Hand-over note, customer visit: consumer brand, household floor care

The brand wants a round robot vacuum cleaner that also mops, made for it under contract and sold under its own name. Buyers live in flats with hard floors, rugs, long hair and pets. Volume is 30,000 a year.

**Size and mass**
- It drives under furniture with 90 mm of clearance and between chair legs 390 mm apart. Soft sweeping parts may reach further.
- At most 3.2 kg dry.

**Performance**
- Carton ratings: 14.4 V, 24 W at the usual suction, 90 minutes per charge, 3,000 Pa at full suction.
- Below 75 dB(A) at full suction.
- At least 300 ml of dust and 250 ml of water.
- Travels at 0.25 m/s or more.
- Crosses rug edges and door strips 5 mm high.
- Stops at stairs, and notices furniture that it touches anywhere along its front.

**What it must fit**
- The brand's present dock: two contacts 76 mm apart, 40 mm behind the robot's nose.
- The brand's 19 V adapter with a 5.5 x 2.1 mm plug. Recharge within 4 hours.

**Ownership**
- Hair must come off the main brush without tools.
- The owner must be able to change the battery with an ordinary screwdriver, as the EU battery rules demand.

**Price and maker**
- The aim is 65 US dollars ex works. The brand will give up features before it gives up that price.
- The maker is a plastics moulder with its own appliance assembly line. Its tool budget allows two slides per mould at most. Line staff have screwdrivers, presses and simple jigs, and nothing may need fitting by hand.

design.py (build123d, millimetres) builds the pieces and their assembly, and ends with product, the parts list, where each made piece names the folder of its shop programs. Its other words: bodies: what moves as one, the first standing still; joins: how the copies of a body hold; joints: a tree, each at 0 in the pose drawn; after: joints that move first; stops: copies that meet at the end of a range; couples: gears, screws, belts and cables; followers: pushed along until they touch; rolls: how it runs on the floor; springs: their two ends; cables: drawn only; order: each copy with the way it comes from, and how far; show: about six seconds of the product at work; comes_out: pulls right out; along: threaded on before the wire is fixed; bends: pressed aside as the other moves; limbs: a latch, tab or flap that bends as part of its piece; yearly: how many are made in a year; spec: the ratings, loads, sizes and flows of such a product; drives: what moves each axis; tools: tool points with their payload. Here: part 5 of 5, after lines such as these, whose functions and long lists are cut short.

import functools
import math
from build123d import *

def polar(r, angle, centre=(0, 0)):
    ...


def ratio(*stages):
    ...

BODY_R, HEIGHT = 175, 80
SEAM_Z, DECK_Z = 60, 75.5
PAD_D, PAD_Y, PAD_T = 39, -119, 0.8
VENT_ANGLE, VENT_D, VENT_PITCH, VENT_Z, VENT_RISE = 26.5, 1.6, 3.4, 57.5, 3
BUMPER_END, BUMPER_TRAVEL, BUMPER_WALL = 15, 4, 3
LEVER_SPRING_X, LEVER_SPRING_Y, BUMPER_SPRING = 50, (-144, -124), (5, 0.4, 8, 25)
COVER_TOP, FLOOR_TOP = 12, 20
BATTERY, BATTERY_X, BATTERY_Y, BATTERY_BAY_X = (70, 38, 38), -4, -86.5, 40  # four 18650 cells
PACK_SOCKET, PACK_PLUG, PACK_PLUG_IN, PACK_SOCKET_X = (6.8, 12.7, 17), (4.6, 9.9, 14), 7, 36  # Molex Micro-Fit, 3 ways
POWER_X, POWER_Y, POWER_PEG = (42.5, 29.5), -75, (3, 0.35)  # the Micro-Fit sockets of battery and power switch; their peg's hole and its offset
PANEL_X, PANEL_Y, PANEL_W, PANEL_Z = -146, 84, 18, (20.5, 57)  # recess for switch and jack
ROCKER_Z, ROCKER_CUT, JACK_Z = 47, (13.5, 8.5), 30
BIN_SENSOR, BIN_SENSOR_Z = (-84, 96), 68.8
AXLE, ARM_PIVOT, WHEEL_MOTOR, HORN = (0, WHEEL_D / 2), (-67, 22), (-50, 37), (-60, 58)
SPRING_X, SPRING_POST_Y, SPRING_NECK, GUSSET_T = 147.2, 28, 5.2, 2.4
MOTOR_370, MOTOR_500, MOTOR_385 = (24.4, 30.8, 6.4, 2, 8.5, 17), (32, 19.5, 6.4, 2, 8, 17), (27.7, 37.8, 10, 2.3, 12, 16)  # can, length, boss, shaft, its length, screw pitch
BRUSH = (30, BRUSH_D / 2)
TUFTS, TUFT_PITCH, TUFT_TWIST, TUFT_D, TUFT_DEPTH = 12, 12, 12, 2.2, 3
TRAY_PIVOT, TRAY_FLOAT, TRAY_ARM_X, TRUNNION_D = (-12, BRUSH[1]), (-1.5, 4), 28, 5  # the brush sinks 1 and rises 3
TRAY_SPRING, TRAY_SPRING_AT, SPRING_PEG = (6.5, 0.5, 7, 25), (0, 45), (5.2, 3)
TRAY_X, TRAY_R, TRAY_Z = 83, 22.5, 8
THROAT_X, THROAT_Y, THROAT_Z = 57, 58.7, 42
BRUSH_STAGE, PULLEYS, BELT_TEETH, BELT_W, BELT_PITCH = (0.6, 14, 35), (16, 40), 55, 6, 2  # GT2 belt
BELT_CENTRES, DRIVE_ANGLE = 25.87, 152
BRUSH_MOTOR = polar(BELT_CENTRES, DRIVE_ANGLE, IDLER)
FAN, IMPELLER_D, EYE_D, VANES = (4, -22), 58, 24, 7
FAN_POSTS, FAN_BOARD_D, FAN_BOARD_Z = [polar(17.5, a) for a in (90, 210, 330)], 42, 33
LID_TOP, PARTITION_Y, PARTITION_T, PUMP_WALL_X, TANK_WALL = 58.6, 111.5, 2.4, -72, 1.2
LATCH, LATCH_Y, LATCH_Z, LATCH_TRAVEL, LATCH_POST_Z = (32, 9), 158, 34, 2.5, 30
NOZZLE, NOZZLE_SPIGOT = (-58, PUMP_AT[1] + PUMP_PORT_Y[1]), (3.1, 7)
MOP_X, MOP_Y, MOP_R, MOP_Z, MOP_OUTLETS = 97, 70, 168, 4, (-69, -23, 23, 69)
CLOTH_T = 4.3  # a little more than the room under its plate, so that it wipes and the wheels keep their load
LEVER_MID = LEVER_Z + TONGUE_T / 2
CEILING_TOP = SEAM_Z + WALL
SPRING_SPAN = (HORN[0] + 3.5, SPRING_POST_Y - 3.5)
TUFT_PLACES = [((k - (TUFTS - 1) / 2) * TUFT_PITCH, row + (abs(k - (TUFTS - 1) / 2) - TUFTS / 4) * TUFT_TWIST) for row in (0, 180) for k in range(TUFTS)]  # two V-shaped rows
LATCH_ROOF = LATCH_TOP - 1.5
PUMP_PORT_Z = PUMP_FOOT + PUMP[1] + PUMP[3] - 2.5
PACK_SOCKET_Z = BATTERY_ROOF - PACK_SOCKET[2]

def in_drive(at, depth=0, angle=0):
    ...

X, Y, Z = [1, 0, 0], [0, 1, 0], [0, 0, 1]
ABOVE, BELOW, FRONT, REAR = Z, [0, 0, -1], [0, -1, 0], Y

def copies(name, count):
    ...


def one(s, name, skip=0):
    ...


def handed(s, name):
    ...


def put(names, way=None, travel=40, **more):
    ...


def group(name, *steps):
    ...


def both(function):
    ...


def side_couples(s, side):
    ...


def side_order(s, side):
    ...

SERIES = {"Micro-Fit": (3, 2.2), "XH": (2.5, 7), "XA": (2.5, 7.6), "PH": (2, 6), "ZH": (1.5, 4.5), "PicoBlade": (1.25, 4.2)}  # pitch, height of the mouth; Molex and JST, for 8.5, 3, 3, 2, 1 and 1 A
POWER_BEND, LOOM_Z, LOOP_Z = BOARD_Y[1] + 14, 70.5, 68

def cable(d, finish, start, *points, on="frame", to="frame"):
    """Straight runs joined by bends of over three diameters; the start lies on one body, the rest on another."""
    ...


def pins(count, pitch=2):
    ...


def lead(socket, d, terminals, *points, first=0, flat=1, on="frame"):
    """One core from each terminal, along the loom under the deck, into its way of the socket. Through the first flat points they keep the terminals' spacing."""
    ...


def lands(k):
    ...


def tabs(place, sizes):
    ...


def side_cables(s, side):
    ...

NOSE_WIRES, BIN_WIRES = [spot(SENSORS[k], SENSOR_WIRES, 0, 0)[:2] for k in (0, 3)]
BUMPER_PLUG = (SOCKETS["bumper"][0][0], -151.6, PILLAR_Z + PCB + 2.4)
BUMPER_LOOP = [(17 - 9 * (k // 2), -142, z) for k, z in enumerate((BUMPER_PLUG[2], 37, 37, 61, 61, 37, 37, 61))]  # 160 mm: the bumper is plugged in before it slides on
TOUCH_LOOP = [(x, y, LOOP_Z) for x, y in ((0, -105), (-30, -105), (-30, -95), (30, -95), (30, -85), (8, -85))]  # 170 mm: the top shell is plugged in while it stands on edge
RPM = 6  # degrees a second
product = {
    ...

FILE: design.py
    "couples": [
        *both(side_couples),
        {"follows": "idler", "drive": "main brush", "ratio": -ratio(BRUSH_STAGE), "between": ["Idler pulley-1", "Brush gear-1"]},
        {"follows": "brush rotor", "drive": "idler", "between": ["Motor pulley-1", "Idler pulley-1"], "belt": "Belt-1"},
    ],
    "followers": both(lambda s, side: [
        {"joint": f"{side} drop lever", "between": [one(s, "Drop switch lever"), handed(s, "gear case")], "toward": -1},
        {"joint": f"{side} bumper arm", "between": [handed(s, "bumper arm"), "Bumper strip-1"], "toward": -1},
        {"joint": f"{side} bump lever", "between": [one(s, "Bump switch lever"), handed(s, "bumper arm")], "toward": -1}]),
    "bends": [
        *both(lambda s, side: [[one(s, "Side tuft", (3 - s) // 2), one(s, "Tyre")]]),  # a dropped wheel and its gear case press aside whichever tuft lies there
        ["Inlet gasket-1", "Brush tray-1"], ["Inlet gasket-1", "Brush guard-1"],
    ],
    "springs": [
        *both(lambda s, side: [
            {"copy": one(s, "Arm spring"), "from": [f"{side} arm", [s * SPRING_X, SPRING_SPAN[0], HORN[1]]], "to": ["frame", [s * SPRING_X, SPRING_SPAN[1], HORN[1]]]},
            {"copy": one(s, "Bumper spring"), "from": [f"{side} bumper arm", [s * LEVER_SPRING_X, LEVER_SPRING_Y[0], LEVER_MID]], "to": ["frame", [s * LEVER_SPRING_X, LEVER_SPRING_Y[1], LEVER_MID]]}]),
        {"copy": "Tray spring-1", "from": ["tray", [*TRAY_SPRING_AT, THROAT_Z]], "to": ["frame", [*TRAY_SPRING_AT, SEAM_Z]]},
        {"copy": "Latch spring-1", "from": ["bin", [0, LATCH_Y, LATCH_POST_Z]], "to": ["latch", [0, LATCH_Y, LATCH_ROOF]]},
    ],
    "drives": [
        *both(lambda s, side: [
            {"joint": f"{side} wheel", "by": [one(s, "Wheel motor"), one(s, "Wheel motor shaft")], "rated": 0.1, "peak": 0.35, "speed": 80 * RPM},
            {"joint": f"{side} side brush", "by": [one(s, "Side motor"), one(s, "Side motor shaft")], "rated": 0.03, "peak": 0.08, "speed": 150 * RPM}]),
        {"joint": "main brush", "by": ["Brush motor-1", "Brush motor shaft-1"], "rated": 0.04, "peak": 0.15, "speed": 1280 * RPM},
        {"joint": "fan", "by": ["Fan motor-1", "Fan rotor-1"], "rated": 0.008, "peak": 0.015, "speed": 22000 * RPM},  # 67 m/s at the rim, for 3000 Pa
    ],
    "tools": [{"on": "Bin-1", "at": [0, 140, 35], "payload_kg": 0.33}],  # a full tank
    "rolls": {"along": FRONT, "wheels": [["left wheel", "Tyre-1"], ["right wheel", "Tyre-2"], ["roller", "Caster roller-1"]]},
    # Rails
    #   19 V, 1.2 A in: jack or the two charging pads, through diodes and a 2 A fuse to the charger chip, which needs neither controller nor power switch;
    #     it wakes a flat pack with 0.15 A, then gives 1 A up to 16.8 V, and watches the pack's thermistor
    #   14.4 V, 5.5 A with all motors stalled: battery with its protection board, 6.3 A fuse and power switch, on 8.5 A plugs and 0.5 mm2 wire
    #   5 V, 1 A: step-down converter; 3.3 V, 0.5 A: linear regulator behind it
    # Loads and inputs, each on the socket and cable of its name
    #   wheel motors, 14.4 V, 0.15 A (0.5 A stalled): one H-bridge each; their two Hall latches on 3.3 V share the cable
    #   side brushes, 0.1 A (0.3 A stalled), and main brush, 0.6 A (cut off at 2 A): low-side transistors with flywheel diodes
    #   fan, 0.45 A at its usual 14000 rpm and 1.7 A at 22000: its own driver, with speed input and tachometer
    #   pump, 5 V, 0.1 A: low-side transistor, through the bin's two contacts
    #   bumper, touch, cliff and bin sensor boards, 3.3 V; only their infrared diodes are pulsed, so that daylight is read between pulses and taken off
    #   bump and drop switches, on COM and NO, to the controller's inputs: a hit or a broken wire opens the first, a hanging wheel closes the second
    #   there is no stop button: the power switch cuts all drives, and the controller halts them when a wheel hangs in the last 3 mm of its 26
    # Run time on 2.6 Ah: 95 minutes at the usual suction (1.65 A, 24 W), 54 at the highest (2.9 A, 42 W)
    # Each core ends at the mouth of its socket; the plugs on the boards' leads are left out
    "cables": [
        *both(side_cables),
        *[cable(1.6, f"{colour} rubber", (BATTERY_X + BATTERY[0] / 2, BATTERY_Y + y, FLOOR_TOP - 4), (PACK_SOCKET_X, BATTERY_Y + y, FLOOR_TOP), (PACK_SOCKET_X, BATTERY_Y + y, PACK_SOCKET_Z + PACK_PLUG_IN - PACK_PLUG[2]))
          for colour, y in zip(("red", "brown", "black"), pins(3, SERIES["Micro-Fit"][0]))],  # the pack's own lead, without the loop that lets it come out of the bay
        *lead("battery", 1.6, [(PACK_SOCKET_X + PACK_SOCKET[0] / 2, BATTERY_Y + y, 46.5) for y in pins(3, SERIES["Micro-Fit"][0])], (47, BATTERY_Y, 46.5), (44, POWER_BEND, 46.5)),
        *lead("power switch", 1.6, [(PANEL_X + 15, PANEL_Y, ROCKER_Z + z) for z in pins(2, 5)], (-122, PANEL_Y, ROCKER_Z), (-122, PANEL_Y - 6, LOOM_Z - 2), (-96, 44, LOOM_Z), (-93, -10, LOOM_Z), (-54, -52, LOOM_Z), (POWER_X[1], POWER_BEND, LOOM_Z)),
        *lead("jack", 1.4, [(PANEL_X + 13, PANEL_Y, JACK_Z + z) for z in pins(2, 4)], (-115, PANEL_Y, JACK_Z), (-115, PANEL_Y - 4, LOOM_Z - 2), (-91, 44, LOOM_Z), (-88, -8, LOOM_Z)),
        *lead("bin sensor", 0.8, [(x, y, BIN_SENSOR_Z) for x, y, _ in lands(3)], (*BIN_WIRES, CEILING_TOP + 3), (BIN_WIRES[0] + 5, 80, CEILING_TOP + 3), (-77, 10, LOOM_Z)),
        *lead("nose cliff", 0.9, lands(0), (*NOSE_WIRES, 38), (NOSE_WIRES[0], -137, 44), (NOSE_WIRES[0], -137, LOOM_Z)),
        *lead("main brush", 1.4, tabs(in_drive(BRUSH_MOTOR, 0, DRIVE_ANGLE + 90), MOTOR_385), (-31, *BRUSH_MOTOR), (-29, -60, BRUSH_MOTOR[1]), (-29, -60, LOOM_Z), on="tray"),
        *lead("fan", 1.2, [(FAN[0] + x, FAN[1] - 19.3, FAN_BOARD_Z - 4) for x in pins(4, SERIES["XH"][0])], (FAN[0], -52, FAN_BOARD_Z - 4), (20, -61, FAN_BOARD_Z - 4), (20, -61, LOOM_Z)),
        *lead("bumper", 0.8, [(BUMPER_PLUG[0] + x, *BUMPER_PLUG[1:]) for x in reversed(pins(8))], (BUMPER_PLUG[0], -149, BUMPER_PLUG[2]), *BUMPER_LOOP, (6, -134, LOOP_Z), on="bumper"),
        *lead("touch", 0.8, [(x, PAD_Y, LOOM_Z) for x in pins(4)], *TOUCH_LOOP),
    ],
    "order": [
        put("Chassis-1"), put(copies("Cliff lens", 3), ABOVE, 65), put(copies("Cliff baffle", 3), ABOVE, 65), put(copies("Sensor board", 4), ABOVE, 55), put([*copies("Cliff screw", 3), "Bin sensor screw-1"], ABOVE, 60), put(copies("Spring contact", 4), BELOW, 60), put("Pack socket-1", BELOW, 50),
        put(["Power switch-1", "Rocker-1", "Charging jack-1"], [-1, 0, 0], 35), put("Jack nut-1", path=[[14, 0, 0], [0, 0, 45]]),
        *both(side_order),
        group("brush drive", put("Drive housing-1"), put(["Bearing outer ring-1", "Bearing inner ring-1"], [-1, 0, 0]), put("Idler pin-1", [-1, 0, 0]), put(["Brush motor-1", "Brush motor shaft-1"], X),
              put(copies("Brush motor screw", 2), [-1, 0, 0]), put("Brush gear-1", [-1, 0, 0]), put("Idler pulley-1", [-1, 0, 0]), put("Motor pulley-1", [-1, 0, 0]), put("Belt-1", in_place="wound"),
              put("Drive cover-1", [-1, 0, 0]), put(copies("Drive cover screw", 3), [-1, 0, 0])),
        group("tray", put("Brush tray-1"), put("@brush drive", [-1, 0, 0], 50), put(copies("Tray screw", 2), [-1, 0, 0])),
        put("@tray", path=[[0, 0, 4.4], [0, -5, 0], [0, 0, 70]]), put("Tray spring-1", ABOVE), put(copies("Pivot cap", 2), ABOVE, 55), put(copies("Pivot cap screw", 2), ABOVE, 60),
        group("impeller", put("Impeller-1"), put("Impeller shroud-1", ABOVE)),
        group("fan cover", put("Fan cover-1"), put("Inlet duct-1", ABOVE), put("Filter gasket-1", BELOW), put(copies("Fan mount", 3), ABOVE)),
        group("fan", put("Fan scroll-1"), put(["Fan motor-1", "Fan rotor-1"], BELOW), put(copies("Fan motor screw", 3), BELOW), put("@impeller", ABOVE), put("@fan cover", ABOVE), put(copies("Scroll screw", 6), ABOVE)),
        put("@fan", ABOVE, 55), put(copies("Mount washer", 3), ABOVE), put(copies("Mount screw", 3), ABOVE),
        put("Main board-1", ABOVE), put(copies("Board screw", 4), ABOVE),
        group("top", put("Top shell-1"), put("Touch board-1", ABOVE), put("Top plate-1", ABOVE), put("Button pad-1", ABOVE)),
        put("@top", ABOVE), put(copies("Shell screw", 8), BELOW, 70),
        group("bumper", put("Bumper shell-1"), put("Bumper window-1", BELOW, 50), put("Bumper board-1", BELOW, 50), put("Bumper strip-1", BELOW, 50), put(copies("Bumper screw", 6), BELOW, 60), put("Bumper buffer-1", FRONT)),
        put("@bumper", FRONT, 200), put(copies("Sleeve", 2), BELOW), put(copies("Sleeve screw", 2), BELOW),
        group("tank lid", put("Tank lid-1"), put(copies("Contact stud", 2), ABOVE), put("Filler plug-1", ABOVE)),
        group("dust lid", put("Dust lid-1"), put("Lid seal-1", BELOW), put("Mesh screen-1", ABOVE), put(["Filter-1", "Filter strip-1"], ABOVE)),
        group("bin", put("Bin-1"), put("Water pump-1", ABOVE), put(copies("Water hose", 2), in_place="threaded"), put("Tube seal-1", in_place="poured"), put("Latch spring-1", ABOVE), put("Bin latch-1", ABOVE),
              put("Inlet flap-1", ABOVE), put("Inlet gasket-1", FRONT), put("@dust lid", ABOVE), put("@tank lid", ABOVE)),
        put("@bin", BELOW, 60),
        group("caster", put("Caster fork-1"), put("Caster stem-1", BELOW, 50), put("Caster roller-1", BELOW), put("Roller pin-1", X)),
        group("bottom", put("Bottom cover-1"), put(copies("Charging pad", 2), BELOW)),
        put("@bottom", BELOW), put(copies("Cover screw", 10), BELOW), put("@caster", BELOW, 50), put("Pack plug-1", BELOW, 45), put("Battery-1", BELOW, 50), put("Battery door-1", BELOW), put(copies("Door screw", 2), BELOW),
        put(["@left side brush", "@right side brush"], BELOW), put(copies("Side brush screw", 2), BELOW),
        group("main brush", put("Brush core-1"), put("Brush drive end-1", [-1, 0, 0]), put("Brush idle end-1", X), put(copies("Cross pin", 2), ABOVE, 25), put(copies("Brush blade", 4)[:2], FRONT), put(copies("Brush blade", 4)[2:], REAR),
              *[put(tuft, [0, *polar(1, angle + 90)], 15) for tuft, (_, angle) in zip(copies("Brush tuft", 2 * TUFTS), TUFT_PLACES)], put("Brush end cap-1", X)),
        put("@main brush", path=[[4.2, 0, 0], [0, 0, -45]]),
        group("guard", put("Brush guard-1"), put("Guard lip-1", BELOW)), put("@guard", BELOW),
        group("mop", put("Mop plate-1"), put([*copies("Hook tape", 2), *copies("Loop tape", 2)], BELOW), put("Mop cloth-1", BELOW)), put("@mop", BELOW),
    ],
    "show": [
        {"move": {"roll": 400, "left side brush": 900, "right side brush": 900, "main brush": 2160, "fan": 7200}, "seconds": 2.5, "steady": True},
        {"move": {"bumper": BUMPER_TRAVEL, "tray": TRAY_FLOAT[1]}, "seconds": 0.4},
        {"move": {"bumper": 0, "tray": 0, "roll": 250, "caster": 180, "left side brush": 1440, "right side brush": 1440, "main brush": 3600, "fan": 10800}, "seconds": 1.5},
        {"move": {"latch": LATCH_TRAVEL}, "seconds": 0.4},
        {"move": {"bin": 100}, "seconds": 1.2},
    ],
    "spec": {
        "size": [None, None, HEIGHT], "grams": 2840, "volts": 14.4, "watts": 24, "run_hours": 1.5,  # at the usual suction
        "flows": [
            {"of": "air", "bar": 0.03, "in": [0, BRUSH[0] + 13, TRAY_Z + 1], "out": [*polar(BODY_R - 8, VENT_ANGLE), VENT_Z - 8], "open": {"flap": 60}, "bore": 2},  # brush chamber, bin, filter, fan, exhaust
            {"of": "water", "bar": 0.1, "in": [PUMP_WALL_X, NOZZLE[1], PUMP_PORT_Z], "out": [MOP_OUTLETS[0], NOZZLE[1], CLOTH_T + 1], "bore": 1},  # from the pump's outlet to the cloth
        ],
    },
}
